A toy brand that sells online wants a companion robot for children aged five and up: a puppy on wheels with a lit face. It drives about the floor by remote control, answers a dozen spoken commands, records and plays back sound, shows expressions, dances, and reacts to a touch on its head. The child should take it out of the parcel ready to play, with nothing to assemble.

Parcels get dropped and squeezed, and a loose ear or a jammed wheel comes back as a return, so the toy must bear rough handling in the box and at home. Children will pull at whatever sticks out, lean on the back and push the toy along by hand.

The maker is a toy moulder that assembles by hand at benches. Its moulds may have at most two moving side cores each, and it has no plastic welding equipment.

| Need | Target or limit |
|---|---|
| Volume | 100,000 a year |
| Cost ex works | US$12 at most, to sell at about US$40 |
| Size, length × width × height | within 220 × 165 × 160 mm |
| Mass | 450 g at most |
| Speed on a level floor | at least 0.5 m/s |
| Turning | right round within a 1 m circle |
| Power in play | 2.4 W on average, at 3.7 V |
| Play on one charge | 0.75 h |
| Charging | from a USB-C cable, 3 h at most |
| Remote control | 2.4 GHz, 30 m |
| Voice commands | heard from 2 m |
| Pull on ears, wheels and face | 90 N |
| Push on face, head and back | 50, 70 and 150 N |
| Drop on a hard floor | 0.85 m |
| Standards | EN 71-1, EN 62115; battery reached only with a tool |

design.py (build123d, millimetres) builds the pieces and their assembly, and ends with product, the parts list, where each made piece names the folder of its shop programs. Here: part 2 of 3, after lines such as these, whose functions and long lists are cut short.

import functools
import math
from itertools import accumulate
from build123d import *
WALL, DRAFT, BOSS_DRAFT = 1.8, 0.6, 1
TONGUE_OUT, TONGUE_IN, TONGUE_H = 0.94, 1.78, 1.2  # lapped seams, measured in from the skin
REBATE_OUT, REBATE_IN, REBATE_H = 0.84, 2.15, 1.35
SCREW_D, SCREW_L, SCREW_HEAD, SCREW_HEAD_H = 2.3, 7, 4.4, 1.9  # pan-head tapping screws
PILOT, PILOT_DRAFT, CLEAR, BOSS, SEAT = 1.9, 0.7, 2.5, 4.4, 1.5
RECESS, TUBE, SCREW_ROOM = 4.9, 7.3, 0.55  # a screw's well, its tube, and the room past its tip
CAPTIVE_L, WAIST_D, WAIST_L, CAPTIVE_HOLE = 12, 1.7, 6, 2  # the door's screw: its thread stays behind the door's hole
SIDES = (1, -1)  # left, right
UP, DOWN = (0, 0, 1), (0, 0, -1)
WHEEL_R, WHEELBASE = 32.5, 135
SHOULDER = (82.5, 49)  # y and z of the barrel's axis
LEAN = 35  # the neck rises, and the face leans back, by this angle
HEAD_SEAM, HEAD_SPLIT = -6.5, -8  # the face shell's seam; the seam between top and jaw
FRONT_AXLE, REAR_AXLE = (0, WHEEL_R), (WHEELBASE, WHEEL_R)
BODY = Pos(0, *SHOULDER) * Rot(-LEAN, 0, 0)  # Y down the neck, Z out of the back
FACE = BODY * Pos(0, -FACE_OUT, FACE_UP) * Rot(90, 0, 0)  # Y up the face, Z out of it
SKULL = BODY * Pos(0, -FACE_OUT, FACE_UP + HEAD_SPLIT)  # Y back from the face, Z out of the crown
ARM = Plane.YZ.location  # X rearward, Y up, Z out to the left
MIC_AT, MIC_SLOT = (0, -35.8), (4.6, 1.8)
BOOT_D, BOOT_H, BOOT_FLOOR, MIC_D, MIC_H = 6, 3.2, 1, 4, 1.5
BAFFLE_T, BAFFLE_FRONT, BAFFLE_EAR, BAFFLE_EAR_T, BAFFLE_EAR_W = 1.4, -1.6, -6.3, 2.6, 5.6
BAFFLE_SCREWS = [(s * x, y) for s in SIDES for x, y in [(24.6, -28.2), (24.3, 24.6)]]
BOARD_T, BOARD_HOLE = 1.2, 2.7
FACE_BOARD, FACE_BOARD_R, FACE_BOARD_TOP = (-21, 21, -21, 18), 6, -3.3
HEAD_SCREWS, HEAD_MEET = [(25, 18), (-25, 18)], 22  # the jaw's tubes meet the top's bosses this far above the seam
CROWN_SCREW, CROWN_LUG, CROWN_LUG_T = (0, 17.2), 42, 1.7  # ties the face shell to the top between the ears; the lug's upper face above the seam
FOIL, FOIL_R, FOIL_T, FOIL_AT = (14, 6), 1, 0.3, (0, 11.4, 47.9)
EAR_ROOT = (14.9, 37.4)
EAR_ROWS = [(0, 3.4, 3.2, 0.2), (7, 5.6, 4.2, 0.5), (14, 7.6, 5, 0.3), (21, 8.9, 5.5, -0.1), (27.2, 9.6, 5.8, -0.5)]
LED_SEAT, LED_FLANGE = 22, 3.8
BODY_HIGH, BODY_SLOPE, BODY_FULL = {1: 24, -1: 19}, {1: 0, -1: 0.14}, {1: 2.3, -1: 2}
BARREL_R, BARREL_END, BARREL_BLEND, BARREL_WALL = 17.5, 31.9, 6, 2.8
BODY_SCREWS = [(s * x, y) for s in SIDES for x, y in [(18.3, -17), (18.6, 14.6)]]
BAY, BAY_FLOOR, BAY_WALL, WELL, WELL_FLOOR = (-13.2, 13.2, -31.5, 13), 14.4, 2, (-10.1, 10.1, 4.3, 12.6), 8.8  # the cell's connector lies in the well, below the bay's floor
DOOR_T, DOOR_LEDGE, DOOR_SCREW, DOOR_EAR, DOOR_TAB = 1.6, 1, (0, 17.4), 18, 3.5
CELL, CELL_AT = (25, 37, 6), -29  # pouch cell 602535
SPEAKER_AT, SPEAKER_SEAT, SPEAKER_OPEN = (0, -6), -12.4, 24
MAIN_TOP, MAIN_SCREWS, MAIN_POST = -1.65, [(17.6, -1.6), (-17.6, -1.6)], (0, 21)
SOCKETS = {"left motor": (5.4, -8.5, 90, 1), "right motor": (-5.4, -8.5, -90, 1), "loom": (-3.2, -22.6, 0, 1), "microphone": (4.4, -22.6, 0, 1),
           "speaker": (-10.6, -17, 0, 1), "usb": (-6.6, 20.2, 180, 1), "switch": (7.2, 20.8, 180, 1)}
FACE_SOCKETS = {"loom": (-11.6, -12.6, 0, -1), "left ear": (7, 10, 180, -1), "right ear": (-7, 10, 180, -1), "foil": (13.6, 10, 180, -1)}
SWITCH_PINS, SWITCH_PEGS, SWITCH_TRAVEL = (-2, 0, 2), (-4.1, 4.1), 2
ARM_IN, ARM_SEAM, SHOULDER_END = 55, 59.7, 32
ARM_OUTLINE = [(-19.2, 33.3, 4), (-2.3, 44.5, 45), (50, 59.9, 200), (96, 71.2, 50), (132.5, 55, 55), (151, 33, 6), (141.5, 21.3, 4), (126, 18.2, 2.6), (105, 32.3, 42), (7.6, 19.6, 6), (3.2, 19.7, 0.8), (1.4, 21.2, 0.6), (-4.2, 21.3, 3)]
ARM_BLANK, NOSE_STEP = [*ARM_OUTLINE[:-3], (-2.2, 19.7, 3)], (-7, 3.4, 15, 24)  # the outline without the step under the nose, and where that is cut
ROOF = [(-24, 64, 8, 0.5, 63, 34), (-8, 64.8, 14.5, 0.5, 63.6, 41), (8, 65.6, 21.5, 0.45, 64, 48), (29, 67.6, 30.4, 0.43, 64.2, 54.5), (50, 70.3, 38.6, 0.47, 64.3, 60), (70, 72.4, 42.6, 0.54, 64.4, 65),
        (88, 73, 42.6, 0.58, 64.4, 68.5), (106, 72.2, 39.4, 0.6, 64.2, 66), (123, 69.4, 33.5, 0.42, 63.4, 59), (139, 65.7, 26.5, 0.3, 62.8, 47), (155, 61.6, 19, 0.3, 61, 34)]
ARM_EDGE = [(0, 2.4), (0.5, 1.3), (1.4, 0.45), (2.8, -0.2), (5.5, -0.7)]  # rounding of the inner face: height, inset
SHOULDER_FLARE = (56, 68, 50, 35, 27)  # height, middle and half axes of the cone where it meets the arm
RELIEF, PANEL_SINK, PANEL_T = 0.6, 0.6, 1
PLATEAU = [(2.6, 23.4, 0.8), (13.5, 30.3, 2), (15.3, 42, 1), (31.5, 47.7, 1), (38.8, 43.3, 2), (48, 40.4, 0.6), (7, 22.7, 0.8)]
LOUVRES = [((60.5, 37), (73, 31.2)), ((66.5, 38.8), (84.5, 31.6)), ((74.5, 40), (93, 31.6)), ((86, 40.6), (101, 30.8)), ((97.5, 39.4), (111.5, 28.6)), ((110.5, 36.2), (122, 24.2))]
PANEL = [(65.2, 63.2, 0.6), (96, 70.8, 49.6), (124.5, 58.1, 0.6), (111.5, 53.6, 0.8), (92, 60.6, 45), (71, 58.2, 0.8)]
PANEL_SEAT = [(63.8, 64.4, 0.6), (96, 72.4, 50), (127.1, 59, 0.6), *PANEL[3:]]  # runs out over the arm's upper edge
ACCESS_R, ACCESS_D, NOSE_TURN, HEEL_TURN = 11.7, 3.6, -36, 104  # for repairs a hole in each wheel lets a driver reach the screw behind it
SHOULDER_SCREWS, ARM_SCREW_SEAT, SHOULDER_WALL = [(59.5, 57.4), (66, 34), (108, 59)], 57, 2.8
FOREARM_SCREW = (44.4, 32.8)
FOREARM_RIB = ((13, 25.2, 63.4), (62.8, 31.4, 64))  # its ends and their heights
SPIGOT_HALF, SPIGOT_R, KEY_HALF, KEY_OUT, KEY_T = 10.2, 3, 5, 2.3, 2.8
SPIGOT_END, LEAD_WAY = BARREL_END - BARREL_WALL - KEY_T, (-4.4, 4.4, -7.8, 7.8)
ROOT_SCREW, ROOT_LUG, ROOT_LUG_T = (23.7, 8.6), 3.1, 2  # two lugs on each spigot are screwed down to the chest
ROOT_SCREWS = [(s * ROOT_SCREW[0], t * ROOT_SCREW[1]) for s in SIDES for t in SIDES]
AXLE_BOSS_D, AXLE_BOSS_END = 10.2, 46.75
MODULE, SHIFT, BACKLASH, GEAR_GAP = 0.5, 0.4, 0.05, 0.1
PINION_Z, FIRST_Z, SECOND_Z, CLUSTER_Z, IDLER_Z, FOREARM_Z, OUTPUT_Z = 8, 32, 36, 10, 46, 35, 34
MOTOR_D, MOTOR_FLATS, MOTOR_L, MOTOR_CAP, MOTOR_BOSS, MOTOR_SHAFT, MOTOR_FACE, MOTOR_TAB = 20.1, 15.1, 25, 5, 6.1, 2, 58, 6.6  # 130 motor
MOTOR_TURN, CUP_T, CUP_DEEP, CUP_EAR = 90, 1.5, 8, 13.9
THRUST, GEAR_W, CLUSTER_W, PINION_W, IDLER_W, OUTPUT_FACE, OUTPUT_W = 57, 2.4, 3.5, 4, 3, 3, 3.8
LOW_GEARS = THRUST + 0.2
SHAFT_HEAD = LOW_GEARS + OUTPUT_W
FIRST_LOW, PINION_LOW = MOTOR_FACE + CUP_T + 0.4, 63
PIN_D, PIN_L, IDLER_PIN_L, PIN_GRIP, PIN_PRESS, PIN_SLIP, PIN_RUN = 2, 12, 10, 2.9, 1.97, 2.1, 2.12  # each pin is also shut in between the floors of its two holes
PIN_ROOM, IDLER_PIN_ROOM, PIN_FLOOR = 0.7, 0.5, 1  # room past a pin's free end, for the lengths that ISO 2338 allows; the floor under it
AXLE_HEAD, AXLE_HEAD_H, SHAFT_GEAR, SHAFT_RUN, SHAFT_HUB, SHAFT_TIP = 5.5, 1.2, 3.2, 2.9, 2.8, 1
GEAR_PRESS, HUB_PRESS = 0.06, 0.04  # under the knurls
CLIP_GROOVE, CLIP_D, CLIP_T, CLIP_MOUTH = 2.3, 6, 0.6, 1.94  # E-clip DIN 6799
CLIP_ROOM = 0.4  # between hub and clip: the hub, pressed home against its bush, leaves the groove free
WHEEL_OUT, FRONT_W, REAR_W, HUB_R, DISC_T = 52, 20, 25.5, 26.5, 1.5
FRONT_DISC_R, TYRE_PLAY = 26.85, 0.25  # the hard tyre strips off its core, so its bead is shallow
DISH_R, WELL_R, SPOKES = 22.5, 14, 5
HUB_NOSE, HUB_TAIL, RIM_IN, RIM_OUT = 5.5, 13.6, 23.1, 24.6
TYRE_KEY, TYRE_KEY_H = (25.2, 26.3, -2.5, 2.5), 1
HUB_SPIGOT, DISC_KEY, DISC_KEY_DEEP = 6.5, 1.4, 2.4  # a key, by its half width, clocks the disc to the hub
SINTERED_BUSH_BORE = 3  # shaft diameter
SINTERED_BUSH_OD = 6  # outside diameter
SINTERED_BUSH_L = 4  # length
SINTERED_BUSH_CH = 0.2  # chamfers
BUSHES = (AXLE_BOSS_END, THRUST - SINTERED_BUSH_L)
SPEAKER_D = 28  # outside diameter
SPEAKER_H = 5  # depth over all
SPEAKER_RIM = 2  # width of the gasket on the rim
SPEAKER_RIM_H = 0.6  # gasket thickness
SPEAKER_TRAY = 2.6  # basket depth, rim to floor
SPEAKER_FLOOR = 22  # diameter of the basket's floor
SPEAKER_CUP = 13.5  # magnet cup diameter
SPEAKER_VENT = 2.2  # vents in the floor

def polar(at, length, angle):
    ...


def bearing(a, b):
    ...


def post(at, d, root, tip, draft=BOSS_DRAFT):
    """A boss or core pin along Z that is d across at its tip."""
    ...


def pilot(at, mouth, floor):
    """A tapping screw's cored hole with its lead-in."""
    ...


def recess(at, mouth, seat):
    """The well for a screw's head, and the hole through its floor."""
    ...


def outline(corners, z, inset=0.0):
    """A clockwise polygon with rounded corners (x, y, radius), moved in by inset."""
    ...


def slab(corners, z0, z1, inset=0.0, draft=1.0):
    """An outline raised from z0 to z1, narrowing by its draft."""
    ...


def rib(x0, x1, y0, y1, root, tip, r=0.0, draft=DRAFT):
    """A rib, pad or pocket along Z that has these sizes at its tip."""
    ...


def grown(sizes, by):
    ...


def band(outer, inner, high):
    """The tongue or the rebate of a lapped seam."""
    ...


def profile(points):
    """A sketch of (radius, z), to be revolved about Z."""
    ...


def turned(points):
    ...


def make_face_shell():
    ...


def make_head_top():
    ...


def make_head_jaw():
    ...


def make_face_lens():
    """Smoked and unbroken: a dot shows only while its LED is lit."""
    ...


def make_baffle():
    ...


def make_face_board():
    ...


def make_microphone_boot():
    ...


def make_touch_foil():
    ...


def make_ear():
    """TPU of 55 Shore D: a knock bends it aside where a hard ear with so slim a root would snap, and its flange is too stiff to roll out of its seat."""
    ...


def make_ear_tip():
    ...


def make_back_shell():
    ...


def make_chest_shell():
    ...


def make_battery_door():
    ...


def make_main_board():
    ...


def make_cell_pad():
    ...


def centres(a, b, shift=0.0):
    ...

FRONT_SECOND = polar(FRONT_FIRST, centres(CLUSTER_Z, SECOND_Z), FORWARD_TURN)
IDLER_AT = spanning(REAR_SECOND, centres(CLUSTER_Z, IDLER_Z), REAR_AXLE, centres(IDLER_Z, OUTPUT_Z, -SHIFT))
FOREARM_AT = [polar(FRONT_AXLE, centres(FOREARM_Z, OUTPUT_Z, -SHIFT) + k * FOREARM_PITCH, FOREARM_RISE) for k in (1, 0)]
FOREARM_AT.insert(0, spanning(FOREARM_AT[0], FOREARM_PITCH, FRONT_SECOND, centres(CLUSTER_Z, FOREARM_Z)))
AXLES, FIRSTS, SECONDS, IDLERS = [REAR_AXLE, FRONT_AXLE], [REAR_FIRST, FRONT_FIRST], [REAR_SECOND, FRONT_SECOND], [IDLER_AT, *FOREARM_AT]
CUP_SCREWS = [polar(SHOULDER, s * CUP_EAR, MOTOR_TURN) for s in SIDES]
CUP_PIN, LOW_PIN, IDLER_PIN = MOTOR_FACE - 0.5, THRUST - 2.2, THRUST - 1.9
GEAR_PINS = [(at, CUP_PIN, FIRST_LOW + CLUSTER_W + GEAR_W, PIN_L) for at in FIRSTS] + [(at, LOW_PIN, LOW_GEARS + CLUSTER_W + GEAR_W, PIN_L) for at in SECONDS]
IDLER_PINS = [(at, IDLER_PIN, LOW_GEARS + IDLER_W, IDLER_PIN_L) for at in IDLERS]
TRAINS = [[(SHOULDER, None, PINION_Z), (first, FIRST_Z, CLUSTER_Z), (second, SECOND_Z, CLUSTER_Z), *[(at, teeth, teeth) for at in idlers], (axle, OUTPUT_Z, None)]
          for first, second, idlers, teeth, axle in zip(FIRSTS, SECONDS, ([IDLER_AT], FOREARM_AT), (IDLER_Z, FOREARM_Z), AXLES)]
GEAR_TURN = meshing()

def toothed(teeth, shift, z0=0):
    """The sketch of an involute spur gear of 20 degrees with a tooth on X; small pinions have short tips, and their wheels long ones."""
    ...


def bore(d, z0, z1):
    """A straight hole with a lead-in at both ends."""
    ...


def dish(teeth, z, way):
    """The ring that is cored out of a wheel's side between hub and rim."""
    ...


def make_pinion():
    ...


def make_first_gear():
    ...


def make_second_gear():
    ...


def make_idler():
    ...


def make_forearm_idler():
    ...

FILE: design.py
def make_output_gear():
    with BuildPart() as gear:
        extrude(toothed(OUTPUT_Z, 0), OUTPUT_FACE, UP)
        add(post((0, 0), 6, OUTPUT_FACE, OUTPUT_W, 0))
        add([dish(OUTPUT_Z, OUTPUT_FACE, 1), dish(OUTPUT_Z, 0, -1), bore(SHAFT_GEAR - GEAR_PRESS, 0, OUTPUT_W)], mode=Mode.SUBTRACT)
    return gear.part


def can(grow, root, tip, draft=DRAFT):
    """The motor's flatted can, grown all round."""
    return post((0, 0), MOTOR_D + 2 * grow, root, tip, draft) & rib(-15, 15, -MOTOR_FLATS / 2 - grow, MOTOR_FLATS / 2 + grow, root, tip, draft=draft)


def make_motor_cup():
    reach, floor = centres(PINION_Z, FIRST_Z), CUP_PIN - MOTOR_FACE - PIN_ROOM
    pins = [(0, s * reach) for s in SIDES]
    with BuildPart() as cup:
        add(can(1.4, -CUP_DEEP, CUP_T))
        with BuildSketch(Plane.XY.offset(-CUP_DEEP)):
            SlotCenterToCenter(2 * CUP_EAR, 5.4)
        extrude(amount=SEAT)
        add([rib(-2.2, 2.2, s * 5, s * (reach + 2.3), -CUP_DEEP, CUP_T + 0.2, r=2) for s in SIDES])  # seats of the first gears' pins
        add([can(0.1, -CUP_DEEP, 0), post((0, 0), MOTOR_BOSS + 0.1, -1, 3, 0)], mode=Mode.SUBTRACT)
        add([hole for at in pins for hole in (post(at, PIN_SLIP, 3, floor, 0), post(at, PIN_D, CUP_T + 0.3, CUP_T, 45))], mode=Mode.SUBTRACT)
        add([post(at, PIN_D, -CUP_DEEP, floor - 1.2) for at in pins], mode=Mode.SUBTRACT)  # cored out under the seats
        with Locations(*[(s * CUP_EAR, 0) for s in SIDES]):
            Hole(CLEAR / 2, 20)
    return cup.part


# ================================================================ arms, drawn for the left side
ARM_SCREWS = [*SHOULDER_SCREWS, FOREARM_SCREW]
HEEL_SCREW, NOSE_SCREW = END_SCREWS = polar(REAR_AXLE, ACCESS_R, HEEL_TURN), polar(FRONT_AXLE, ACCESS_R, NOSE_TURN)  # keep the gearbox shut when a wheel is pulled
PINS, LOW_PINS = GEAR_PINS + IDLER_PINS, SECONDS + IDLERS
PIN_HOLES = [(at, LOW_PIN - PIN_ROOM) for at in SECONDS] + [(at, IDLER_PIN - IDLER_PIN_ROOM) for at in IDLERS]  # in the inner shell: where each stands, and where it ends


@functools.cache
def roof(sink=0.0):
    """All that lies under the arm's creased outer face."""
    wires = []
    for x, ridge, crease_y, slope, edge, edge_y in ROOF:
        span = edge_y - crease_y
        lean, reach = 0.3 * (ridge - edge) / span, span + 7
        low, crease = Vector(x, crease_y - 22, ridge - 22 * slope - sink), Vector(x, crease_y, ridge - sink)
        end = crease + Vector(0, reach, -lean * reach - 0.7 * (ridge - edge) * (reach / span) ** 2)
        path = [end, Vector(x, end.Y, 45 - sink), Vector(x, low.Y, 45 - sink), low, crease]
        wires.append(Wire([Edge.make_bezier(crease, crease + Vector(0, reach / 2, -lean * reach / 2), end), *(Edge.make_line(p, q) for p, q in zip(path, path[1:]))]))
    return Solid.make_loft(wires)


def arm_lap(outer, inner, high):
    return band(outline(ARM_OUTLINE, ARM_SEAM, outer), outline(ARM_OUTLINE, ARM_SEAM, inner), -high)


def pin_seat(at, mouth, floor):
    """A pin's hole: a long lead-in, and the straight seat that grips."""
    r, start = PIN_PRESS / 2, floor - PIN_GRIP
    return Pos(*at) * turned([(0, mouth), (r + 0.2, mouth), (r, start), (r, floor), (0, floor)])


@functools.cache
def outer_shell():
    with BuildPart() as shell:
        add(slab(ARM_BLANK, ARM_SEAM, 76))
        add(roof(), mode=Mode.INTERSECT)
        fillet([e for e in shell.edges().filter_by(GeomType.BSPLINE) if e.bounding_box().min.Z > ARM_SEAM + 0.3], 1)
        add(rib(*NOSE_STEP, ARM_SEAM - 1, 77, draft=0) - slab(ARM_OUTLINE, ARM_SEAM, 76), mode=Mode.SUBTRACT)
        slope = Plane((8, 24, 65.6), x_dir=(1, 0, 0.12), z_dir=(-0.12, 0.09, 1)).location * Pos(-8, -24)
        add(slope * slab(PLATEAU, -1.2, 2.2, -1.2, 35) & roof(-RELIEF))  # raised plate on the forearm
        pads = [slab([(*a, 0.8), (*c, 0.8), (*d, 0.8), (*b, 0.8)], ARM_SEAM + 2, 76, 0.5, 0) for (a, b), (c, d) in zip(LOUVRES, LOUVRES[1:])]
        add(Compound(pads) & roof(-RELIEF))  # five pads over the arch
        add(slab(PANEL_SEAT, ARM_SEAM, 76, 0, 0) - roof(PANEL_SINK), mode=Mode.SUBTRACT)  # seat of the shoulder panel
        add(slab(ARM_OUTLINE, ARM_SEAM - 1, 76, WALL) & roof(2), mode=Mode.SUBTRACT)  # the room inside
        add(arm_lap(TONGUE_OUT, TONGUE_IN, TONGUE_H))
        bosses = [post(at, BOSS, 75, ARM_SCREW_SEAT + SEAT) for at in ARM_SCREWS] + [post(at, 4.2, 75, top + 0.2) for at, _, top, _ in PINS]
        bosses += [post(at, 3, 75, SHAFT_HEAD + AXLE_HEAD_H + 0.3) for at in AXLES] + [post(at, BOSS, 75, ARM_IN + WALL) for at in END_SCREWS]
        wheel = post(FRONT_SECOND, MODULE * SECOND_Z + 1.3, ARM_SEAM, LOW_GEARS + CLUSTER_W + GEAR_W + 0.2, DRAFT)  # passes close to the next pin's boss
        add((Compound(bosses) & roof(1.3)) - wheel)  # for screws and gear pins, and to back each shaft while its hub is pressed on
        add([hole for at in ARM_SCREWS for hole in pilot(at, ARM_SCREW_SEAT + SEAT, ARM_SCREW_SEAT + SCREW_L + SCREW_ROOM)], mode=Mode.SUBTRACT)
        add([hole for at in END_SCREWS for hole in pilot(at, ARM_IN + WALL, ARM_IN + SCREW_L + SCREW_ROOM)], mode=Mode.SUBTRACT)
        add([pin_seat(at, top, end + long) for at, end, top, long in PINS], mode=Mode.SUBTRACT)
    return shell.part


def shoulder(inset=0.0):
    """The cone from the barrel's end to the arm; it flares forward, so its front wall is moved in further."""
    z, x, y, a, b = SHOULDER_FLARE
    wires = []
    for level in (SHOULDER_END + inset, ARM_SEAM + 1):
        t = (level - SHOULDER_END) / (z - SHOULDER_END)
        middle = (SHOULDER[0] + (x - SHOULDER[0]) * t + inset / 3, SHOULDER[1] + (y - SHOULDER[1]) * t, level)
        half = (BARREL_R + (a - BARREL_R) * t - inset * 4 / 3, BARREL_R + (b - BARREL_R) * t - inset * 1.06)
        wires.append(Wire([Edge.make_ellipse(half[0] + 0.01, half[1], Plane(middle))]))
    return Solid.make_loft(wires, ruled=True)


@functools.cache
def inner_skin(inset=0.0):
    with BuildPart() as skin:
        add(Solid.make_loft([outline(ARM_OUTLINE, ARM_IN + z, by) for z, by in ARM_EDGE]) if not inset else rib(-30, 160, 0, 90, ARM_IN + inset, ARM_SEAM + 1, draft=0))
        add(shoulder(inset))
        add(slab(ARM_OUTLINE, ARM_SEAM, SHOULDER_END - 1, inset), mode=Mode.INTERSECT)
    return skin.part


SPIGOT_PLACE = Pos(*SHOULDER) * Rot(0, 0, -LEAN)


def key_windows():
    """Windows in the shoulder's end through which the core forms the backs of the two keys."""
    return [SPIGOT_PLACE * rib(s * (SPIGOT_HALF - 0.1), s * (SPIGOT_HALF + KEY_OUT + 0.1), -KEY_HALF - 0.1, KEY_HALF + 0.1, SHOULDER_END + 3, SPIGOT_END + KEY_T, draft=1) for s in SIDES]


def cross(at, reach, root, tip):
    """Two crossed ribs that brace an axle's boss."""
    return [Pos(*at) * rib(-a, a, -b, b, root, tip) for a, b in ((reach, 0.6), (0.6, reach))]


def root_slots():
    """The slots in the spigot's two lugs, open toward their ends so that the mould needs no slide."""
    x, y = ROOT_SCREW
    slot = [Pos(0, 0, x) * Rot(-90, 0, 0) * post((0, 0), CLEAR, -1, ROOT_LUG_T + 1, 0), rib(-CLEAR / 2, CLEAR / 2, -1, ROOT_LUG_T + 1, x - 3, x, draft=2)]
    return [SPIGOT_PLACE * Pos(s * y, 0) * part for s in SIDES for part in slot]


def forearm_ribs():
    """A rib below the idlers that rises nearly to the outer shell, against a squeeze on the front wheels; and a web under them that braces their posts in the cone."""
    room = inner_skin(WALL / 2) + slab(ARM_OUTLINE, ARM_SEAM - 1, 76, WALL, 0)
    web = [(*at, ARM_IN + WALL - 0.3) for at in (FOREARM_AT[1], FOREARM_AT[0], FRONT_SECOND)]
    for a, b in (FOREARM_RIB, *zip(web, web[1:])):
        long = math.dist(a[:2], b[:2])
        under = Solid.extrude(profile([(-2, 0), (long + 2, 0), (long + 2, b[2]), (-2, a[2])]).moved(Pos(0, -2)), (0, 4, 0))
        yield Pos(*a[:2]) * Rot(0, 0, bearing(a, b)) * (rib(0, long, -0.6, 0.6, SHOULDER_END, b[2] + 1) & under) & room


def bush_seats():
    """A seat with a lead-in at each end of an axle's boss; the shoulder between them, the hub and the output gear shut the bushes in."""
    r, clear, (low, high) = SINTERED_BUSH_OD / 2 - 0.035, SINTERED_BUSH_BORE / 2 + 0.5, BUSHES
    floor = low + SINTERED_BUSH_L
    return turned([(0, low), (r + 0.25, low), (r, low + 1), (r, floor), (clear, floor), (clear, high), (r, high), (r, THRUST - 1), (r + 0.25, THRUST), (0, THRUST)])


@functools.cache
def inner_shell():
    floor, half, (x, y) = ARM_IN + WALL, SPIGOT_HALF, ROOT_SCREW
    with BuildPart() as shell:
        add(inner_skin())
        add([post(at, AXLE_BOSS_D, ARM_IN + 0.5, AXLE_BOSS_END) for at in AXLES])
        add([web & post(REAR_AXLE, AXLE_BOSS_D - 1, ARM_IN + 0.5, AXLE_BOSS_END + 1, 31) for web in cross(REAR_AXLE, 10, ARM_IN + 0.5, AXLE_BOSS_END)])  # gussets inside the rear hub's dish
        add([post(at, 4.6, ARM_IN + 0.5, end - PIN_FLOOR, 10) for at, end in PIN_HOLES])
        add(SPIGOT_PLACE * rib(-half + 0.05, half - 0.05, -half + 0.05, half - 0.05, SHOULDER_END, SPIGOT_END, r=SPIGOT_R))  # spigot and keys
        add(SPIGOT_PLACE * rib(-half - KEY_OUT, half + KEY_OUT, -KEY_HALF, KEY_HALF, SPIGOT_END, SPIGOT_END + KEY_T, draft=0))
        add([SPIGOT_PLACE * rib(s * (y - ROOT_LUG), s * (y + ROOT_LUG), 0.03, ROOT_LUG_T - 0.03, SPIGOT_END + 0.5, x - 2.6) for s in SIDES])  # forked lugs
        with BuildPart(mode=Mode.SUBTRACT):
            add(inner_skin(WALL))
            add(rib(0, 150, 0, 90, SHOULDER_END, SHOULDER_END + SHOULDER_WALL, draft=0), mode=Mode.SUBTRACT)
            add([post(at, TUBE, SHOULDER_END, ARM_SCREW_SEAT + SEAT) for at in ARM_SCREWS], mode=Mode.SUBTRACT)
            add([post(at, BOSS, SHOULDER_END, MOTOR_FACE - CUP_DEEP) for at in CUP_SCREWS], mode=Mode.SUBTRACT)
            add(Pos(*CUP_SCREWS[0]) * rib(-1.8, 1.8, 0, 7, SHOULDER_END, MOTOR_FACE - CUP_DEEP), mode=Mode.SUBTRACT)  # joins the upper boss to the wall
            add([post(at, 4.4, SHOULDER_END, THRUST, DRAFT) for at in LOW_PINS], mode=Mode.SUBTRACT)
        add(arm_lap(REBATE_OUT, REBATE_IN, REBATE_H), mode=Mode.SUBTRACT)
        add(list(forearm_ribs()))
        add(SPIGOT_PLACE * rib(-half + WALL, half - WALL, -half + WALL, half - WALL, floor, SPIGOT_END + KEY_T, r=SPIGOT_R - WALL), mode=Mode.SUBTRACT)
        add(SPIGOT_PLACE * rib(*LEAD_WAY, SPIGOT_END + KEY_T + 1, SPIGOT_END - 1, r=2), mode=Mode.SUBTRACT)  # way for the motor's leads and their plug
        add(Pos(*SHOULDER) * Rot(0, 0, MOTOR_TURN) * can(-0.4, SHOULDER_END + 3, MOTOR_FACE - MOTOR_L), mode=Mode.SUBTRACT)  # seat of the motor's end cap
        add(key_windows() + root_slots(), mode=Mode.SUBTRACT)
        add([hole for at in ARM_SCREWS for hole in recess(at, SHOULDER_END + 1, ARM_SCREW_SEAT)], mode=Mode.SUBTRACT)
        add([post(at, CLEAR, ARM_IN - 1, ARM_SEAM, 0) for at in END_SCREWS], mode=Mode.SUBTRACT)
        add([hole for at in CUP_SCREWS for hole in pilot(at, MOTOR_FACE - CUP_DEEP, SHOULDER_END + 5)], mode=Mode.SUBTRACT)
        add([hole for at, end in PIN_HOLES for hole in (post(at, PIN_SLIP, THRUST, end, 0), post(at, PIN_D, THRUST + 0.1, THRUST - 0.3, 45))], mode=Mode.SUBTRACT)
        add([Pos(*at) * bush_seats() for at in AXLES], mode=Mode.SUBTRACT)
    return shell.part


@functools.cache
def shoulder_panel():
    with BuildPart() as panel:
        add(slab(PANEL, ARM_SEAM, 76, 0.1, 0))
        add(roof(PANEL_SINK - PANEL_T - 0.04), mode=Mode.INTERSECT)
        add(roof(PANEL_SINK - 0.04), mode=Mode.SUBTRACT)
    return panel.part


def handed(shape, side):
    with BuildPart() as piece:
        add(shape if side > 0 else shape.mirror(Plane.XY))
    return piece.part


def make_left_outer_shell():
    return handed(outer_shell(), 1)


def make_right_outer_shell():
    return handed(outer_shell(), -1)


def make_left_inner_shell():
    return handed(inner_shell(), 1)


def make_right_inner_shell():
    return handed(inner_shell(), -1)


def make_left_shoulder_panel():
    return handed(shoulder_panel(), 1)


def make_right_shoulder_panel():
    return handed(shoulder_panel(), -1)


# ================================================================ wheels
def spokes(outer, inner, foot, top):
    """Five wedges on a dished face: their half widths, and their foot and top at the well."""
    corners = [(WELL_R + 0.2, -inner, 0.4), (WELL_R + 0.2, inner, 0.4), (DISH_R - 1.3, outer, 0.4), (DISH_R - 1.3, -outer, 0.4)]
    layer = turned([(WELL_R + 0.4, foot), (DISH_R, -0.6), (DISH_R, 0), (WELL_R + 0.4, top)])
    return [Rot(0, 0, 360 * k / SPOKES) * slab(corners, -4, 0, draft=12) & layer for k in range(SPOKES)]


def tyre_keys(play=0.0):
    """Five lugs behind the hub's flange, which turn the tyre."""
    return [Rot(0, 0, 360 * k / SPOKES) * rib(*grown(TYRE_KEY, play), -DISC_T + 0.2, -DISC_T - TYRE_KEY_H - play) for k in range(SPOKES)]


def make_wheel_hub():
    outside = [(HUB_R, 0), (DISH_R, 0), (WELL_R + 0.2, -3.4), (WELL_R - 0.1, -8.5), (4.3, -8.5), (4.2, -HUB_NOSE), (0, -HUB_NOSE)]
    inside = [(0, -HUB_TAIL), (3.1, -HUB_TAIL), (3.2, -11), (WELL_R + 1.3, -11), (WELL_R + 1.6, -4.5), (RIM_IN - 1.5, -2)]
    spigot = [(RIM_IN - 1.4, -HUB_SPIGOT), (RIM_IN - 0.45, -HUB_SPIGOT), (RIM_IN - 0.12, 0.5 - HUB_SPIGOT), (RIM_IN - 0.06, -DISC_T), (HUB_R, -DISC_T)]  # bonded into the disc's rim
    with BuildPart() as hub:
        revolve(profile(outside + inside + spigot), Axis.Z)
        add(spokes(5.4, 3.4, -3.9, -2.4))
        with PolarLocations(0, SPOKES, 180 / SPOKES):
            add(rib(3.6, 11.5, -1, 1, -9, -HUB_NOSE - 0.3))  # webs round the nose
        add(tyre_keys())
        add(bore(SHAFT_HUB - HUB_PRESS, -HUB_TAIL, -HUB_NOSE), mode=Mode.SUBTRACT)
        add(rib(RIM_IN - 2, RIM_IN + 1, -DISC_KEY - 0.05, DISC_KEY + 0.05, -HUB_SPIGOT - 0.1, DISC_KEY_DEEP + 0.3 - HUB_SPIGOT, draft=8), mode=Mode.SUBTRACT)  # notch for the disc's key
        with Locations((ACCESS_R, 0)):
            Hole(ACCESS_D / 2)
    return hub.part


def wheel_disc(r, rim, width):
    """The inner disc with its closed cap; its rim reaches across to the hub."""
    outside = [(r, 0), (DISH_R, 0), (WELL_R + 0.2, -3.2), (WELL_R - 0.3, -6), (6.3, -6), (6.1, -3.2), (5.2, -2.4), (0, -2.2)]
    inside = [(0, -3.7), (4.6, -3.8), (4.8, -7.5), (WELL_R + 1.1, -7.5), (WELL_R + 1.6, -4.3), (RIM_IN - 0.3, -1.7)]
    drum = [(RIM_IN, -rim + 4), (RIM_IN + 0.04, -rim), (RIM_OUT - 0.3, -rim), (RIM_OUT - 0.1, -rim + 0.5), (RIM_OUT + 0.12, -DISC_T), (r, -DISC_T)]
    with BuildPart() as disc:
        revolve(profile(outside + inside + drum), Axis.Z)
        add(spokes(6, 3.6, -3.7, -1.3))
        add(rib(RIM_IN - 1.1, RIM_IN + 0.4, -DISC_KEY, DISC_KEY, -DISC_T, HUB_SPIGOT - DISC_KEY_DEEP - width))  # key
        with Locations((ACCESS_R, 0)):
            Hole(ACCESS_D / 2)
    return disc.part


def make_front_disc():
    return wheel_disc(FRONT_DISC_R, FRONT_W - DISC_T - 2, FRONT_W)


def make_rear_disc():
    return wheel_disc(HUB_R, REAR_W - DISC_T - 0.2, REAR_W)


def make_front_tyre():
    middle, web = -FRONT_W / 2, -DISC_T - 2
    crown = [(HUB_R + TYRE_PLAY, 0.1), (29.2, 0.3), (31, -0.9), (31.9, -4), (WHEEL_R, middle)]
    with BuildPart() as tyre:
        with BuildSketch(Plane.XZ):
            with BuildLine():
                far = [(FRONT_DISC_R + TYRE_PLAY, -FRONT_W - 0.1)] + [(r, -FRONT_W - z) for r, z in crown[1:-1]]
                Spline(*crown, *far[::-1])
                Polyline(far[0], (FRONT_DISC_R + TYRE_PLAY, 1.2 - FRONT_W), (28, 3.2 - FRONT_W), (27.82, web), (RIM_IN + TYRE_PLAY, web), (RIM_IN + TYRE_PLAY, -DISC_T), (HUB_R + TYRE_PLAY, -DISC_T), crown[0])
            make_face()
        revolve(axis=Axis.Z)
        add(tyre_keys(0.05), mode=Mode.SUBTRACT)
    return tyre.part


def make_rear_tyre():
    crown = [(HUB_R + 0.1, 0.1), (29.2, 0.3), (30.9, -0.9), (31.8, -4), (32.3, -8), (WHEEL_R, -REAR_W / 2)]
    bead = [(HUB_R + 0.1, -DISC_T), (RIM_OUT - 0.5, -DISC_T), (RIM_OUT - 0.5, -3.7), (26.5, -3.5), (28.2, -2.3), (29.3, -3.6), (30, -8)]  # stretched onto the rim
    other = lambda points: [(r, -REAR_W - z) for r, z in points[::-1]]
    with BuildPart() as tyre:
        with BuildSketch(Plane.XZ):
            with BuildLine():
                Spline(*crown, *other(crown[:-1]))
                Polyline(crown[0], *bead, *other(bead), other(crown)[-1])
            make_face()
        revolve(axis=Axis.Z)
        add(tyre_keys(0.05), mode=Mode.SUBTRACT)
    return tyre.part


# the shaft's lengths count inward from under its head, which lies on the output gear
SHAFT_NOSE = SHAFT_HEAD - WHEEL_OUT + HUB_NOSE
SHAFT_CLIP = SHAFT_HEAD - WHEEL_OUT + HUB_TAIL + CLIP_ROOM
SHAFT_GROOVE = (SHAFT_CLIP, SHAFT_CLIP + CLIP_T + 0.05)
SHAFT_END = SHAFT_GROOVE[1] + SHAFT_TIP
SHAFT_PROFILE = [(0, -AXLE_HEAD_H), (AXLE_HEAD / 2 - 0.3, -AXLE_HEAD_H), (AXLE_HEAD / 2, 0.3 - AXLE_HEAD_H), (AXLE_HEAD / 2, 0), (SHAFT_GEAR / 2, 0), (SHAFT_GEAR / 2, OUTPUT_W - 0.4), (SHAFT_RUN / 2, OUTPUT_W - 0.1),
                 (SHAFT_RUN / 2, SHAFT_NOSE - 0.15), (SHAFT_HUB / 2, SHAFT_NOSE + 0.1), (SHAFT_HUB / 2, SHAFT_END - 0.35), (SHAFT_HUB / 2 - 0.25, SHAFT_END), (0, SHAFT_END)]


def make_drive_shaft():
    """Knurled in the output gear and in the hub. Its head behind the gear and an E-clip behind the hub keep the wheel on."""
    start, end = SHAFT_GROOVE
    with BuildPart() as shaft:
        revolve(profile(SHAFT_PROFILE), Axis.Z)
        revolve(profile([(CLIP_GROOVE / 2, start), (SHAFT_HUB, start), (SHAFT_HUB, end), (CLIP_GROOVE / 2, end)]), Axis.Z, mode=Mode.SUBTRACT)
    return shaft.part


# ================================================================ bought parts
def tapping_screw(long, waist=0):
    r, head = SCREW_D / 2, SCREW_HEAD / 2
    neck = [(r, -waist), (WAIST_D / 2, -waist), (WAIST_D / 2, 0)] if waist else [(r, 0)]
    with BuildPart() as part:
        revolve(profile([(0, -long), (0.25, -long), (r, 0.8 * SCREW_D - long), *neck, (head, 0), (head, 1.1), (1.45, SCREW_HEAD_H), (0, SCREW_HEAD_H)]), Axis.Z)
        with Locations((0, 0, SCREW_HEAD_H)):
            for turn in (0, 90):
                Box(2.4, 0.55, 2, rotation=(0, 0, turn), mode=Mode.SUBTRACT)
    return part.part


def make_screw():
    return tapping_screw(SCREW_L)


def make_door_screw():
    return tapping_screw(CAPTIVE_L, WAIST_L)


def make_wheel_clip():
    with BuildPart() as clip:
        with BuildSketch():
            Circle(CLIP_D / 2)
            Circle(CLIP_GROOVE / 2, mode=Mode.SUBTRACT)
            Rectangle(CLIP_D, CLIP_MOUTH, align=(Align.MIN, Align.CENTER), mode=Mode.SUBTRACT)
        extrude(amount=CLIP_T)
    return clip.part


def make_bush():
    with BuildPart() as bush:
        Cylinder(SINTERED_BUSH_OD / 2, SINTERED_BUSH_L, align=(Align.CENTER, Align.CENTER, Align.MIN))
        Cylinder(SINTERED_BUSH_BORE / 2, 3 * SINTERED_BUSH_L, mode=Mode.SUBTRACT)
        chamfer(bush.edges().filter_by(GeomType.CIRCLE), SINTERED_BUSH_CH)
    return bush.part


def dowel(long):
    with BuildPart() as pin:
        Cylinder(PIN_D / 2, long, align=(Align.CENTER, Align.CENTER, Align.MIN))
        chamfer(pin.edges().filter_by(GeomType.CIRCLE), 0.2)
    return pin.part


def make_gear_pin():
    return dowel(PIN_L)


def make_idler_pin():
    return dowel(IDLER_PIN_L)


def make_motor():
    with BuildPart() as motor:
        add(can(0, MOTOR_CAP - MOTOR_L, 0, 0))
        fillet(motor.faces().sort_by(Axis.Z)[-1].edges(), 0.9)
        add(can(-0.5, -MOTOR_L, MOTOR_CAP - MOTOR_L, 0))
        add([post((0, 0), MOTOR_BOSS, 0, 1.6, 0), post((0, 0), MOTOR_BOSS, -MOTOR_L, -MOTOR_L - 1.5, 0)])
        add(post((0, 0), MOTOR_SHAFT + 0.04, -2.6, 2, 0), mode=Mode.SUBTRACT)
        with Locations(*[(s * MOTOR_TAB, 0, -MOTOR_L - 1.5) for s in SIDES]):
            Box(0.4, 2, 3)  # terminals
        with Locations((0, 5.2, -MOTOR_L - 0.8)):
            Cylinder(1.8, 1.6)  # suppression capacitor
    return motor.part


def make_motor_shaft():
    with BuildPart() as shaft:
        add(post((0, 0), MOTOR_SHAFT, -2.5, 9, 0))  # its knurl is drawn plain
        chamfer(shaft.edges().group_by(Axis.Z)[-1], 0.2)
    return shaft.part


def make_cell():
    wide, long, thick = CELL
    with BuildPart() as cell:
        with Locations((0, (long - 4) / 2, thick / 2)):
            Box(wide, long - 4, thick)
        fillet(cell.edges().filter_by(Axis.Y), 0.3 * thick)
        with Locations((0, long - 2, thick / 2)):
            Box(wide - 1.5, 4, 0.8 * thick)  # protection board under its tape
    return cell.part


def make_speaker_basket():
    a, b, g = SPEAKER_D / 2 - SPEAKER_RIM - 0.8, SPEAKER_FLOOR / 2, -SPEAKER_RIM_H
    with BuildPart() as basket:
        with BuildSketch(Plane.XZ):  # 0.5 mm sheet, pressed to a tray with a flat rim
            with BuildLine():
                Polyline((0, -SPEAKER_TRAY), (b, -SPEAKER_TRAY), (a, g), (SPEAKER_D / 2, g), (SPEAKER_D / 2, g - 0.5), (a + 0.5, g - 0.5), (b + 0.4, -SPEAKER_TRAY - 0.5), (0, -SPEAKER_TRAY - 0.5), close=True)
            make_face()
        revolve(axis=Axis.Z)
        with PolarLocations((SPEAKER_CUP + SPEAKER_FLOOR) / 4, 6):
            Cylinder(SPEAKER_VENT / 2, 100, mode=Mode.SUBTRACT)
        with Locations((0, 0, -SPEAKER_H)):
            Cylinder(SPEAKER_CUP / 2, SPEAKER_H - SPEAKER_TRAY, align=(Align.CENTER, Align.CENTER, Align.MIN))  # the magnet in its cup
        fillet(basket.edges().group_by(Axis.Z)[0], 0.5)
    return basket.part

def make_speaker_cone():
    a, g, c = SPEAKER_D / 2 - SPEAKER_RIM, -SPEAKER_RIM_H, SPEAKER_CUP * 0.36
    roll, low = 0.07 * SPEAKER_D, -SPEAKER_TRAY + 0.6
    with BuildPart() as cone:
        with BuildSketch(Plane.XZ):  # rim, roll, cone and dome: one curve drawn twice, 0.25 mm apart
            with BuildLine():
                for up in (0, 0.25):
                    Line((a - 0.02, g + up), (a - 0.8, g + up))
                    ThreePointArc((a - 0.8, g + up), (a - 0.8 - roll / 2, g + up + 0.1 * roll), (a - 0.8 - roll, g + up))
                    Line((a - 0.8 - roll, g + up), (c, low + up))
                    ThreePointArc((c, low + up), (c / 2, low + up + 0.19 * c), (0, low + up + 0.25 * c))
                Line((a - 0.02, g), (a - 0.02, g + 0.25))
                Line((0, low + 0.25 * c), (0, low + 0.25 * c + 0.25))
            make_face()
        revolve(axis=Axis.Z)
    return cone.part


def make_speaker_gasket():
    with BuildPart() as gasket:
        Cylinder(SPEAKER_D / 2, SPEAKER_RIM_H, align=(Align.CENTER, Align.CENTER, Align.MAX))
        Cylinder(SPEAKER_D / 2 - SPEAKER_RIM, SPEAKER_RIM_H, align=(Align.CENTER, Align.CENTER, Align.MAX), mode=Mode.SUBTRACT)
    return gasket.part


def make_speaker_terminals():
    wide = (SPEAKER_FLOOR - SPEAKER_CUP) / 2 - 0.6
    with BuildPart() as terminals:
        with Locations((0, -(SPEAKER_FLOOR + SPEAKER_CUP) / 4, -SPEAKER_TRAY - 0.5)):
            Box(SPEAKER_CUP * 0.38, wide, 0.6, align=(Align.CENTER, Align.CENTER, Align.MAX))
        with Locations((-SPEAKER_CUP * 0.1, -(SPEAKER_FLOOR + SPEAKER_CUP) / 4, -SPEAKER_TRAY - 1.1), (SPEAKER_CUP * 0.1, -(SPEAKER_FLOOR + SPEAKER_CUP) / 4, -SPEAKER_TRAY - 1.1)):
            Cylinder(min(wide, SPEAKER_CUP * 0.2) * 0.4, 0.2, align=(Align.CENTER, Align.CENTER, Align.MAX))  # solder
    return terminals.part


def make_microphone():
    with BuildPart() as capsule:
        Cylinder(MIC_D / 2, MIC_H, align=(Align.CENTER, Align.CENTER, Align.MAX))
        fillet(capsule.edges().filter_by(GeomType.CIRCLE), 0.2)
        with Locations((-0.8, 0, -MIC_H), (0.8, 0, -MIC_H)):
            Cylinder(0.45, 0.4)  # solder pads
    return capsule.part


def make_ear_led():
    with BuildPart() as led:
        add([post((0, 0), LED_FLANGE, 0, 1, 0), post((0, 0), 3, 1, 3.66, 0)])
        with Locations((0, 0, 3.66)):
            Sphere(1.5)
        with Locations((-1.25, 0, -2), (1.25, 0, -2)):
            Box(0.5, 0.5, 4)
    return led.part


def make_switch():
    with BuildPart() as body:
        with Locations((0, 0, 2.2)):
            Box(8.6, 4.5, 4.4)
        with Locations((0, -2.25, 2.2)):
            Box(2.2 + SWITCH_TRAVEL, 2, 1.7, mode=Mode.SUBTRACT)
        for places, size in ((SWITCH_PINS, (0.6, 0.4, 3.2)), (SWITCH_PEGS, (0.3, 1.1, 3))):
            with Locations(*[(x, 0, -size[2] / 2) for x in places]):
                Box(*size)
    return body.part


def make_switch_lever():
    with BuildPart() as lever:
        with Locations((-SWITCH_TRAVEL / 2, -1.3, 2.2)):
            Box(2, 4.95, 1.5, align=(Align.CENTER, Align.MAX, Align.CENTER))
    return lever.part


def make_usb_socket():
    with BuildPart() as socket:  # USB Type-C receptacle: mouth 8.34 x 2.56, tongue 6.69 x 0.7
        with BuildSketch(Plane.XZ.offset(-3.45)):
            with Locations((0, 1.63)):
                RectangleRounded(8.94, 3.26, 1.3)
        extrude(amount=6.9)
        with BuildSketch(Plane.XZ.offset(3.45)):
            with Locations((0, 1.63)):
                RectangleRounded(8.34, 2.56, 1.1)
                Rectangle(6.69, 0.7, mode=Mode.SUBTRACT)
        extrude(amount=-6.2, mode=Mode.SUBTRACT)
    return socket.part


# JST sockets: width, height, mouth, back, depth of the plug in it, how far the plug stands out
PH, SH_2, SH_5 = (7.9, 5.5, -4.4, 1.6, 4.8, 2), (4, 2.9, -2.575, 1.675, 3, 1.8), (7, 2.9, -2.575, 1.675, 3, 1.8)
PLUG_GRIP = 0.015  # a plug is this much tight on each side
PH_FLYING = (*PH[:3], 5, *PH[4:])  # the socket that is crimped to a lead


def plug_body(kind, grip=0.0):
    """A crimp housing with its polarising rib, where it sits in its socket."""
    wide, high, mouth, _, deep, out = kind
    wall = 0.14 * high
    return rib(wall - wide / 2 - grip, wide / 2 - wall + grip, mouth - out, mouth + deep, wall, high - wall, draft=0) + rib(-0.5, 0.5, mouth - out, mouth + deep / 2, high - wall, high, draft=0)


def socket_body(kind):
    wide, high, mouth, back, _, _ = kind
    with BuildPart() as socket:
        add(rib(-wide / 2, wide / 2, mouth, back, 0, high, draft=0))
        add(plug_body(kind), mode=Mode.SUBTRACT)
    return socket.part


def plug(kind):
    with BuildPart() as part:
        add(plug_body(kind, PLUG_GRIP))
    return part.part


def make_power_socket():
    return socket_body(PH)


def make_cell_socket():
    return socket_body(PH_FLYING)


def make_power_plug():
    return plug(PH)


def make_signal_socket():
    return socket_body(SH_2)


def make_signal_plug():
    return plug(SH_2)


def make_loom_socket():
    return socket_body(SH_5)


def make_loom_plug():
    return plug(SH_5)


# ================================================================ places
FLIP = Rot(0, 180, 0)
MAIN = BODY * Pos(0, 0, MAIN_TOP - BOARD_T)
DISPLAY = FACE * Pos(0, 0, FACE_BOARD_TOP - BOARD_T)
EARS = [FACE * Pos(0, EAR_ROOT[1], HEAD_SEAM) * Rot(0, 90 - 90 * s, 0) * Pos(EAR_ROOT[0], 0, 0) for s in SIDES]
EAR_LED = Pos(LED_SEAT, 0, 0) * Rot(0, 90, 0) * Rot(0, 0, 45)
MICROPHONE = FACE * Pos(*MIC_AT, -WALL - BOOT_FLOOR)
SPEAKER = BODY * Pos(*SPEAKER_AT, SPEAKER_SEAT) * FLIP
POUCH = BODY * Pos(0, CELL_AT, BODY_HIGH[1] - DOOR_T - CELL[2])
CONNECTOR = BODY * Pos(0, (WELL[2] + WELL[3]) / 2, WELL_FLOOR) * Rot(0, 0, 90) * Pos(0, -(PH[2] - PH[5] + PH_FLYING[3]) / 2)
FOIL_PLACE = SKULL * Pos(*FOIL_AT) * FLIP


def on_arm(side, at, out, turn=0, facing=1):
    """A place on the left (1) or right (-1) arm, with Z outward (1) or inward (-1)."""
    return ARM * Pos(*at, side * out) * Rot(0, 0, turn) * Rot(90 - 90 * side * facing, 0, 0)


def on_board(board, x, y, turn, side):
    return board * Pos(x, y, BOARD_T * (side > 0)) * Rot(0, 0, turn) * Rot(0, 90 - 90 * side, 0)


def on_main(name):
    return on_board(MAIN, *SOCKETS[name])


def on_display(name):
    return on_board(DISPLAY, *FACE_SOCKETS[name])


def xyz(place, point=(0, 0, 0)):
    return [round(v, 3) for v in (place * Pos(*point)).position]


def way(place, direction):
    return [round(v, 5) for v in (Location((0, 0, 0), place.orientation) * Pos(*direction)).position]


def wire(d, colour, *stations):
    """A cable through stations, each a place with a point and a direction in it."""
    return {"d": d, "finish": f"{colour} plastic", "through": [["frame", xyz(place, point), way(place, heading)] for place, point, heading in stations]}


def from_plug(place, kind, across, heading=-1):
    """Where a wire leaves (-1) or enters (1) the back of a plug."""
    return place, (across, kind[2] - kind[5], kind[1] / 2), (0, heading, 0)


def copies(name, *numbers):
    return [f"{name}-{n}" for n in numbers]


def per_arm(name, n, count):
    return copies(name, *range((n - 1) * count + 1, n * count + 1))


def put(names, place, direction, travel):
    return {"put": [names] if isinstance(names, str) else names, "from": way(place, direction), "travel": travel}


def arm_steps(n, hand, side):
    """One arm is built aside: first its gearbox, which is shut and run, then both its wheels."""
    out, inward = (0, 0, side), (0, 0, -side)
    ends = [(n, "Rear", "rear"), (n + 2, "Front", "front")]
    return [
        {"group": f"{hand} motor", "steps": [{"put": [f"Motor-{n}", f"Motor shaft-{n}"]}, put(f"Pinion-{n}", ARM, out, 10)]},
        *[{"group": f"{hand} {end} shaft", "steps": [{"put": [f"Output gear-{k}"]}, put(f"Drive shaft-{k}", ARM, out, 30)]} for k, _, end in ends],
        {"group": f"{hand} rear rim", "steps": [{"put": [f"Rear disc-{n}"]}, put(f"Rear tyre-{n}", ARM, out, 30)]},
        {"group": f"{hand} cover", "steps": [
            {"put": [f"{hand.title()} outer shell-1"]}, put(f"{hand.title()} shoulder panel-1", ARM, out, 12), put(per_arm("Gear pin", n, 4) + per_arm("Idler pin", n, 4), ARM, inward, 20),
            put(copies("First gear", n, n + 2), ARM, inward, 20), put(copies("Second gear", n, n + 2), ARM, inward, 20), put(f"Idler-{n}", ARM, inward, 20),
            *[put(name, ARM, inward, 20) for name in per_arm("Forearm idler", n, 3)]]},
        {"group": f"{hand} arm", "steps": [
            {"put": [f"{hand.title()} inner shell-1"]}, put(per_arm("Bush", n, 4)[::2], ARM, inward, 10), put(per_arm("Bush", n, 4)[1::2], ARM, out, 10),
            put(f"@{hand} motor", ARM, out, 35), put(f"Motor cup-{n}", ARM, out, 20), put(per_arm("Cup screw", n, 2), ARM, out, 25), *[put(f"@{hand} {end} shaft", ARM, out, 30) for _, _, end in ends],
            put(f"@{hand} cover", ARM, out, 20), put([*per_arm("Arm screw", n, 4), f"Heel screw-{n}", f"Nose screw-{n}"], ARM, inward, 40),
            *[step for k, end, _ in ends for step in (put(f"{end} hub-{n}", ARM, inward, 20), put(f"Wheel clip-{k}", ARM, (-1, 0, 0), 8))],
            put(f"@{hand} rear rim", ARM, inward, 30), put(f"Front tyre-{n}", ARM, inward, 25), put(f"Front disc-{n}", ARM, inward, 25)]}]


if __name__ == "__main__":
    ear, ear_tip, ear_led, motor, motor_shaft, cup, pin = make_ear(), make_ear_tip(), make_ear_led(), make_motor(), make_motor_shaft(), make_motor_cup(), make_gear_pin()
    pinion, first_gear, second_gear, rear_idler, forearm_idler, output_gear = make_pinion(), make_first_gear(), make_second_gear(), make_idler(), make_forearm_idler(), make_output_gear()
    hub, front_disc, rear_disc, front_tyre, rear_tyre, shaft = make_wheel_hub(), make_front_disc(), make_rear_disc(), make_front_tyre(), make_rear_tyre(), make_drive_shaft()
    screw, bush, idler_pin, clip = make_screw(), make_bush(), make_idler_pin(), make_wheel_clip()
    motor_sockets = [on_main("left motor"), on_main("right motor")]
    signal_sockets = [on_main("speaker"), on_main("microphone"), on_display("left ear"), on_display("right ear"), on_display("foil")]
    loom_sockets = [on_main("loom"), on_display("loom")]
    assembly = Compound(children=[
        BODY * make_chest_shell(),  # Chest shell-1
        BODY * make_back_shell(),  # Back shell-1
        *[BODY * Pos(*at, -SEAT) * FLIP * screw for at in BODY_SCREWS],  # Body screw
        *[BODY * Pos(*at, ROOT_LUG_T) * screw for at in ROOT_SCREWS],  # Root screw
        BODY * make_battery_door(),  # Battery door-1
        BODY * Pos(*DOOR_SCREW, DOOR_EAR + SEAT) * make_door_screw(),  # Door screw-1
        BODY * Pos(0, CELL_AT + CELL[1] / 2 - 4, BAY_FLOOR) * make_cell_pad(),  # Cell pad-1
        POUCH * make_cell(),  # Cell-1
        SPEAKER * make_speaker_basket(),  # Speaker basket-1
        SPEAKER * make_speaker_cone(),  # Speaker cone-1
        SPEAKER * make_speaker_gasket(),  # Speaker gasket-1
        SPEAKER * make_speaker_terminals(),  # Speaker terminals-1
        MAIN * make_main_board(),  # Main board-1
        *[BODY * Pos(*at, MAIN_TOP) * screw for at in MAIN_SCREWS],  # Main board screw
        on_main("usb") * make_usb_socket(),  # USB socket-1
        on_main("switch") * make_switch(),  # Power switch-1
        on_main("switch") * make_switch_lever(),  # Switch lever-1
        CONNECTOR * make_cell_socket(),  # Cell socket-1
        CONNECTOR * make_power_plug(),  # Cell plug-1
        *[place * make_power_socket() for place in motor_sockets],  # Motor socket
        *[place * make_power_plug() for place in motor_sockets],  # Motor plug
        *[place * make_signal_socket() for place in signal_sockets],  # Signal socket
        *[place * make_signal_plug() for place in signal_sockets],  # Signal plug
        *[place * make_loom_socket() for place in loom_sockets],  # Loom socket
        *[place * make_loom_plug() for place in loom_sockets],  # Loom plug
        FACE * make_face_shell(),  # Face shell-1
        SKULL * make_head_top(),  # Head top-1
        SKULL * make_head_jaw(),  # Head jaw-1
        *[SKULL * Pos(*at, HEAD_MEET - SEAT) * FLIP * screw for at in HEAD_SCREWS],  # Head screw
        SKULL * Pos(*CROWN_SCREW, CROWN_LUG - CROWN_LUG_T) * FLIP * screw,  # Crown screw-1
        FACE * make_face_lens(),  # Face lens-1
        FACE * make_baffle(),  # Baffle-1
        *[FACE * Pos(*at, BAFFLE_EAR - BAFFLE_EAR_T) * FLIP * screw for at in BAFFLE_SCREWS],  # Baffle screw
        DISPLAY * make_face_board(),  # Face board-1
        MICROPHONE * Pos(0, 0, BOOT_FLOOR) * make_microphone_boot(),  # Microphone boot-1
        MICROPHONE * make_microphone(),  # Microphone-1
        FOIL_PLACE * make_touch_foil(),  # Touch foil-1
        *[place * ear for place in EARS],  # Ear
        *[place * Pos(EAR_ROWS[-1][0], EAR_ROWS[-1][3], 0) * ear_tip for place in EARS],  # Ear tip
        *[place * EAR_LED * ear_led for place in EARS],  # Ear LED
        ARM * make_left_inner_shell(),  # Left inner shell-1
        ARM * make_right_inner_shell(),  # Right inner shell-1
        ARM * make_left_outer_shell(),  # Left outer shell-1
        ARM * make_right_outer_shell(),  # Right outer shell-1
        ARM * make_left_shoulder_panel(),  # Left shoulder panel-1
        ARM * make_right_shoulder_panel(),  # Right shoulder panel-1
        *[on_arm(s, at, ARM_SCREW_SEAT, facing=-1) * screw for s in SIDES for at in ARM_SCREWS],  # Arm screw
        *[on_arm(s, HEEL_SCREW, ARM_IN, facing=-1) * screw for s in SIDES],  # Heel screw
        *[on_arm(s, NOSE_SCREW, ARM_IN, facing=-1) * screw for s in SIDES],  # Nose screw
        *[on_arm(s, SHOULDER, MOTOR_FACE, MOTOR_TURN) * motor for s in SIDES],  # Motor
        *[on_arm(s, SHOULDER, MOTOR_FACE) * motor_shaft for s in SIDES],  # Motor shaft
        *[on_arm(s, SHOULDER, MOTOR_FACE, MOTOR_TURN) * cup for s in SIDES],  # Motor cup
        *[on_arm(s, at, MOTOR_FACE - CUP_DEEP + SEAT) * screw for s in SIDES for at in CUP_SCREWS],  # Cup screw
        *[on_arm(s, at, end) * pin for s in SIDES for at, end, _, _ in GEAR_PINS],  # Gear pin
        *[on_arm(s, at, IDLER_PIN) * idler_pin for s in SIDES for at in IDLERS],  # Idler pin
        *[on_arm(s, SHOULDER, PINION_LOW) * pinion for s in SIDES],  # Pinion
        *[on_arm(s, at, FIRST_LOW, GEAR_TURN[at]) * first_gear for at in FIRSTS for s in SIDES],  # First gear
        *[on_arm(s, at, LOW_GEARS, GEAR_TURN[at]) * second_gear for at in SECONDS for s in SIDES],  # Second gear
        *[on_arm(s, IDLER_AT, LOW_GEARS, GEAR_TURN[IDLER_AT]) * rear_idler for s in SIDES],  # Idler
        *[on_arm(s, at, LOW_GEARS, GEAR_TURN[at]) * forearm_idler for s in SIDES for at in FOREARM_AT],  # Forearm idler
        *[on_arm(s, at, LOW_GEARS, GEAR_TURN[at]) * output_gear for at in AXLES for s in SIDES],  # Output gear
        *[on_arm(s, at, out) * bush for s in SIDES for at in AXLES for out in BUSHES],  # Bush
        *[on_arm(s, at, SHAFT_HEAD, facing=-1) * shaft for at in AXLES for s in SIDES],  # Drive shaft
        *[on_arm(s, at, SHAFT_HEAD - SHAFT_CLIP, facing=-1) * clip for at in AXLES for s in SIDES],  # Wheel clip
        *[on_arm(s, REAR_AXLE, WHEEL_OUT, HEEL_TURN) * hub for s in SIDES],  # Rear hub
        *[on_arm(s, REAR_AXLE, WHEEL_OUT - REAR_W, HEEL_TURN, -1) * rear_disc for s in SIDES],  # Rear disc
        *[on_arm(s, REAR_AXLE, WHEEL_OUT, HEEL_TURN) * rear_tyre for s in SIDES],  # Rear tyre
        *[on_arm(s, FRONT_AXLE, WHEEL_OUT, 180) * hub for s in SIDES],  # Front hub
        *[on_arm(s, FRONT_AXLE, WHEEL_OUT - FRONT_W, 180, -1) * front_disc for s in SIDES],  # Front disc
        *[on_arm(s, FRONT_AXLE, WHEEL_OUT, 180) * front_tyre for s in SIDES],  # Front tyre
    ])

    WHITE, BLUE, DARK = "#f2f1ee plastic", "#1c8ae8 plastic", "#3a3b3e plastic"
    HANDS = [(1, "left", 1), (2, "right", -1)]
    ENDS = [("Rear", 0), ("Front", 2)]
    PAIR, LOOM = [(-1, "red"), (1, "black")], [(-2, "red"), (-1, "black"), (0, "yellow"), (1, "green"), (2, "white")]

    def gear_line(n):
        """An arm's gears from the rear wheel over the motor to the front wheel: body, copy, place, the teeth that meet the gear before, the teeth that meet the next."""
        bodies = ["rear wheel", "idler", "second gear", "first gear", "rotor", "front first gear", "front second gear", "upper idler", "middle idler", "lower idler", "front wheel"]
        gears = [f"{name}-{n}" for name in ("Output gear", "Idler", "Second gear", "First gear", "Pinion")] + [f"First gear-{n + 2}", f"Second gear-{n + 2}", *per_arm("Forearm idler", n, 3), f"Output gear-{n + 2}"]
        rear, front = TRAINS
        meshes = [(at, driving, driven) for at, driven, driving in rear[:0:-1]] + [(SHOULDER, PINION_Z, PINION_Z), *front[1:]]
        return [(body, gear, *mesh) for body, gear, mesh in zip(bodies, gears, meshes)]

    MOULDED = {"Chest shell": ("ABS", WHITE), "Back shell": ("ABS", WHITE), "Battery door": ("ABS", WHITE), "Face shell": ("ABS", WHITE), "Head top": ("ABS", WHITE), "Head jaw": ("ABS", WHITE),
               "Face lens": ("PC", "#1c1d22 smoked clear"), "Microphone boot": ("silicone", "black rubber"),
               "Ear": ("TPU", "#f2f1ee rubber"), "Ear tip": ("PC", "#5aa0ff plastic"), "Left inner shell": ("ABS", WHITE), "Right inner shell": ("ABS", WHITE), "Left outer shell": ("ABS", WHITE),
               "Right outer shell": ("ABS", WHITE), "Left shoulder panel": ("ABS", BLUE), "Right shoulder panel": ("ABS", BLUE), "Motor cup": ("ABS", WHITE),
               **{gear: ("acetal (POM)", "white plastic") for gear in ("Pinion", "First gear", "Second gear", "Idler", "Forearm idler", "Output gear")},
               "Front disc": ("ABS", "#d2ccc6 plastic"), "Rear disc": ("ABS", "#d2ccc6 plastic"), "Front tyre": ("PP", BLUE), "Rear tyre": ("TPE", BLUE)}
    MOTOR, SWITCH, LOUDSPEAKER = "small brushed DC motor 130, 3.7 V, 10000 rpm, with knurled shaft, suppression capacitor and PTC", "slide switch SPDT, right angle, 30 V 0.3 A", "small loudspeaker 28 x 5, 8 ohm, 0.5 W"
    product = {
        "name": "Wheeled robot puppy with LED face",
        "yearly": 100000,
        "pieces": {
            **{name: {"folder": name.lower().replace(" ", "_"), "material": material, "finish": finish} for name, (material, finish) in MOULDED.items()},
            **{name: {"folder": "wheel_hub", "material": "ABS", "finish": DARK} for name in ("Front hub", "Rear hub")},
            "Baffle": {"folder": "baffle", "material": "ABS", "finish": "#08080a plastic", "set": True},
            "Drive shaft": {"folder": "drive_shaft", "material": "bolt steel 23MnB4", "finish": "zinc steel"},
            "Touch foil": {"folder": "touch_foil", "material": "copper", "finish": "copper"},
            "Cell pad": {"folder": "cell_pad", "material": "foam", "finish": "black foam"},
            "Main board": {"folder": "main_board", "material": "FR4", "finish": "green plastic"},
            "Face board": {"folder": "face_board", "material": "FR4", "finish": "blue plastic"},
            **{f"{name} screw": {"bought": f"TAPPING {SCREW_D}x{SCREW_L}"} for name in ("Arm", "Heel", "Nose", "Root", "Cup", "Main board", "Baffle", "Body", "Head", "Crown")},
            "Door screw": {"bought": f"captive pan-head screw for plastics {SCREW_D} x {CAPTIVE_L}, waisted", "material": "steel", "finish": "zinc steel", "grams": 0.45,
                           "threads": [{"male": True, "d": SCREW_D, "pitch": -1, "from": [0, 0, -WAIST_L], "to": [0, 0, -CAPTIVE_L]}]},
            "Gear pin": {"bought": f"ISO2338 {PIN_D}x{PIN_L}"},
            "Idler pin": {"bought": f"ISO2338 {PIN_D}x{IDLER_PIN_L}"},
            "Wheel clip": {"bought": f"DIN6799 {CLIP_GROOVE}"},
            "Bush": {"bought": "sintered bronze bush 3 x 6 x 4", "material": "sintered bronze SINT-A50, oil-soaked", "finish": "bronze, brass-coloured", "grams": 0.56},
            "Ear LED": {"bought": "LED 3", "finish": "blue plastic"},
            "Motor": {"bought": MOTOR, "material": "steel", "finish": "zinc steel", "grams": 16.6},
            "Motor shaft": {"bought": MOTOR, "material": "steel", "finish": "steel", "grams": 0.27},
            "Cell": {"bought": "lithium pouch cell 602535, 3.7 V, 0.5 Ah, 5 C, with a protection board that reads its own thermistor", "material": "aluminium", "finish": "aluminium", "grams": 10},
            "Speaker basket": {"bought": LOUDSPEAKER, "material": "zinc steel", "finish": "zinc steel", "grams": 5.2},
            "Speaker cone": {"bought": LOUDSPEAKER, "material": "paper or polyester film", "finish": "black", "grams": 0.16, "flexible": True},
            "Speaker gasket": {"bought": LOUDSPEAKER, "material": "grey board", "finish": "grey", "grams": 0.08},
            "Speaker terminals": {"bought": LOUDSPEAKER, "material": "epoxy board with solder pads", "finish": "green", "grams": 0.03},
            "Microphone": {"bought": "electret microphone capsule 4 x 1.5", "material": "aluminium", "finish": "aluminium", "grams": 0.1},
            "Power switch": {"bought": SWITCH, "material": "steel", "finish": "nickel", "grams": 0.37},
            "Switch lever": {"bought": SWITCH, "material": "acetal (POM)", "finish": "black plastic", "grams": 0.04},
            "USB socket": {"bought": "USB Type-C receptacle, 6 pins, surface mount", "material": "stainless steel 304", "finish": "nickel", "grams": 0.5},
            **{name: {"bought": bought, "material": "PA6", "finish": "#efe9d8 plastic", "grams": grams} for name, bought, grams in [
                ("Cell socket", "PH wire-to-wire socket, 2 pins, 2 A", 0.35), ("Cell plug", "JST PH plug, 2 pins, 2 A", 0.15), ("Motor socket", "JST PH socket, 2 pins, side entry, 2 A", 0.35),
                ("Motor plug", "JST PH plug, 2 pins, 2 A", 0.15), ("Signal socket", "JST SH socket, 2 pins, side entry, 1 A", 0.06), ("Signal plug", "JST SH plug, 2 pins, 1 A", 0.03),
                ("Loom socket", "JST SH socket, 5 pins, side entry, 1 A", 0.12), ("Loom plug", "JST SH plug, 5 pins, 1 A", 0.06)]},
        },
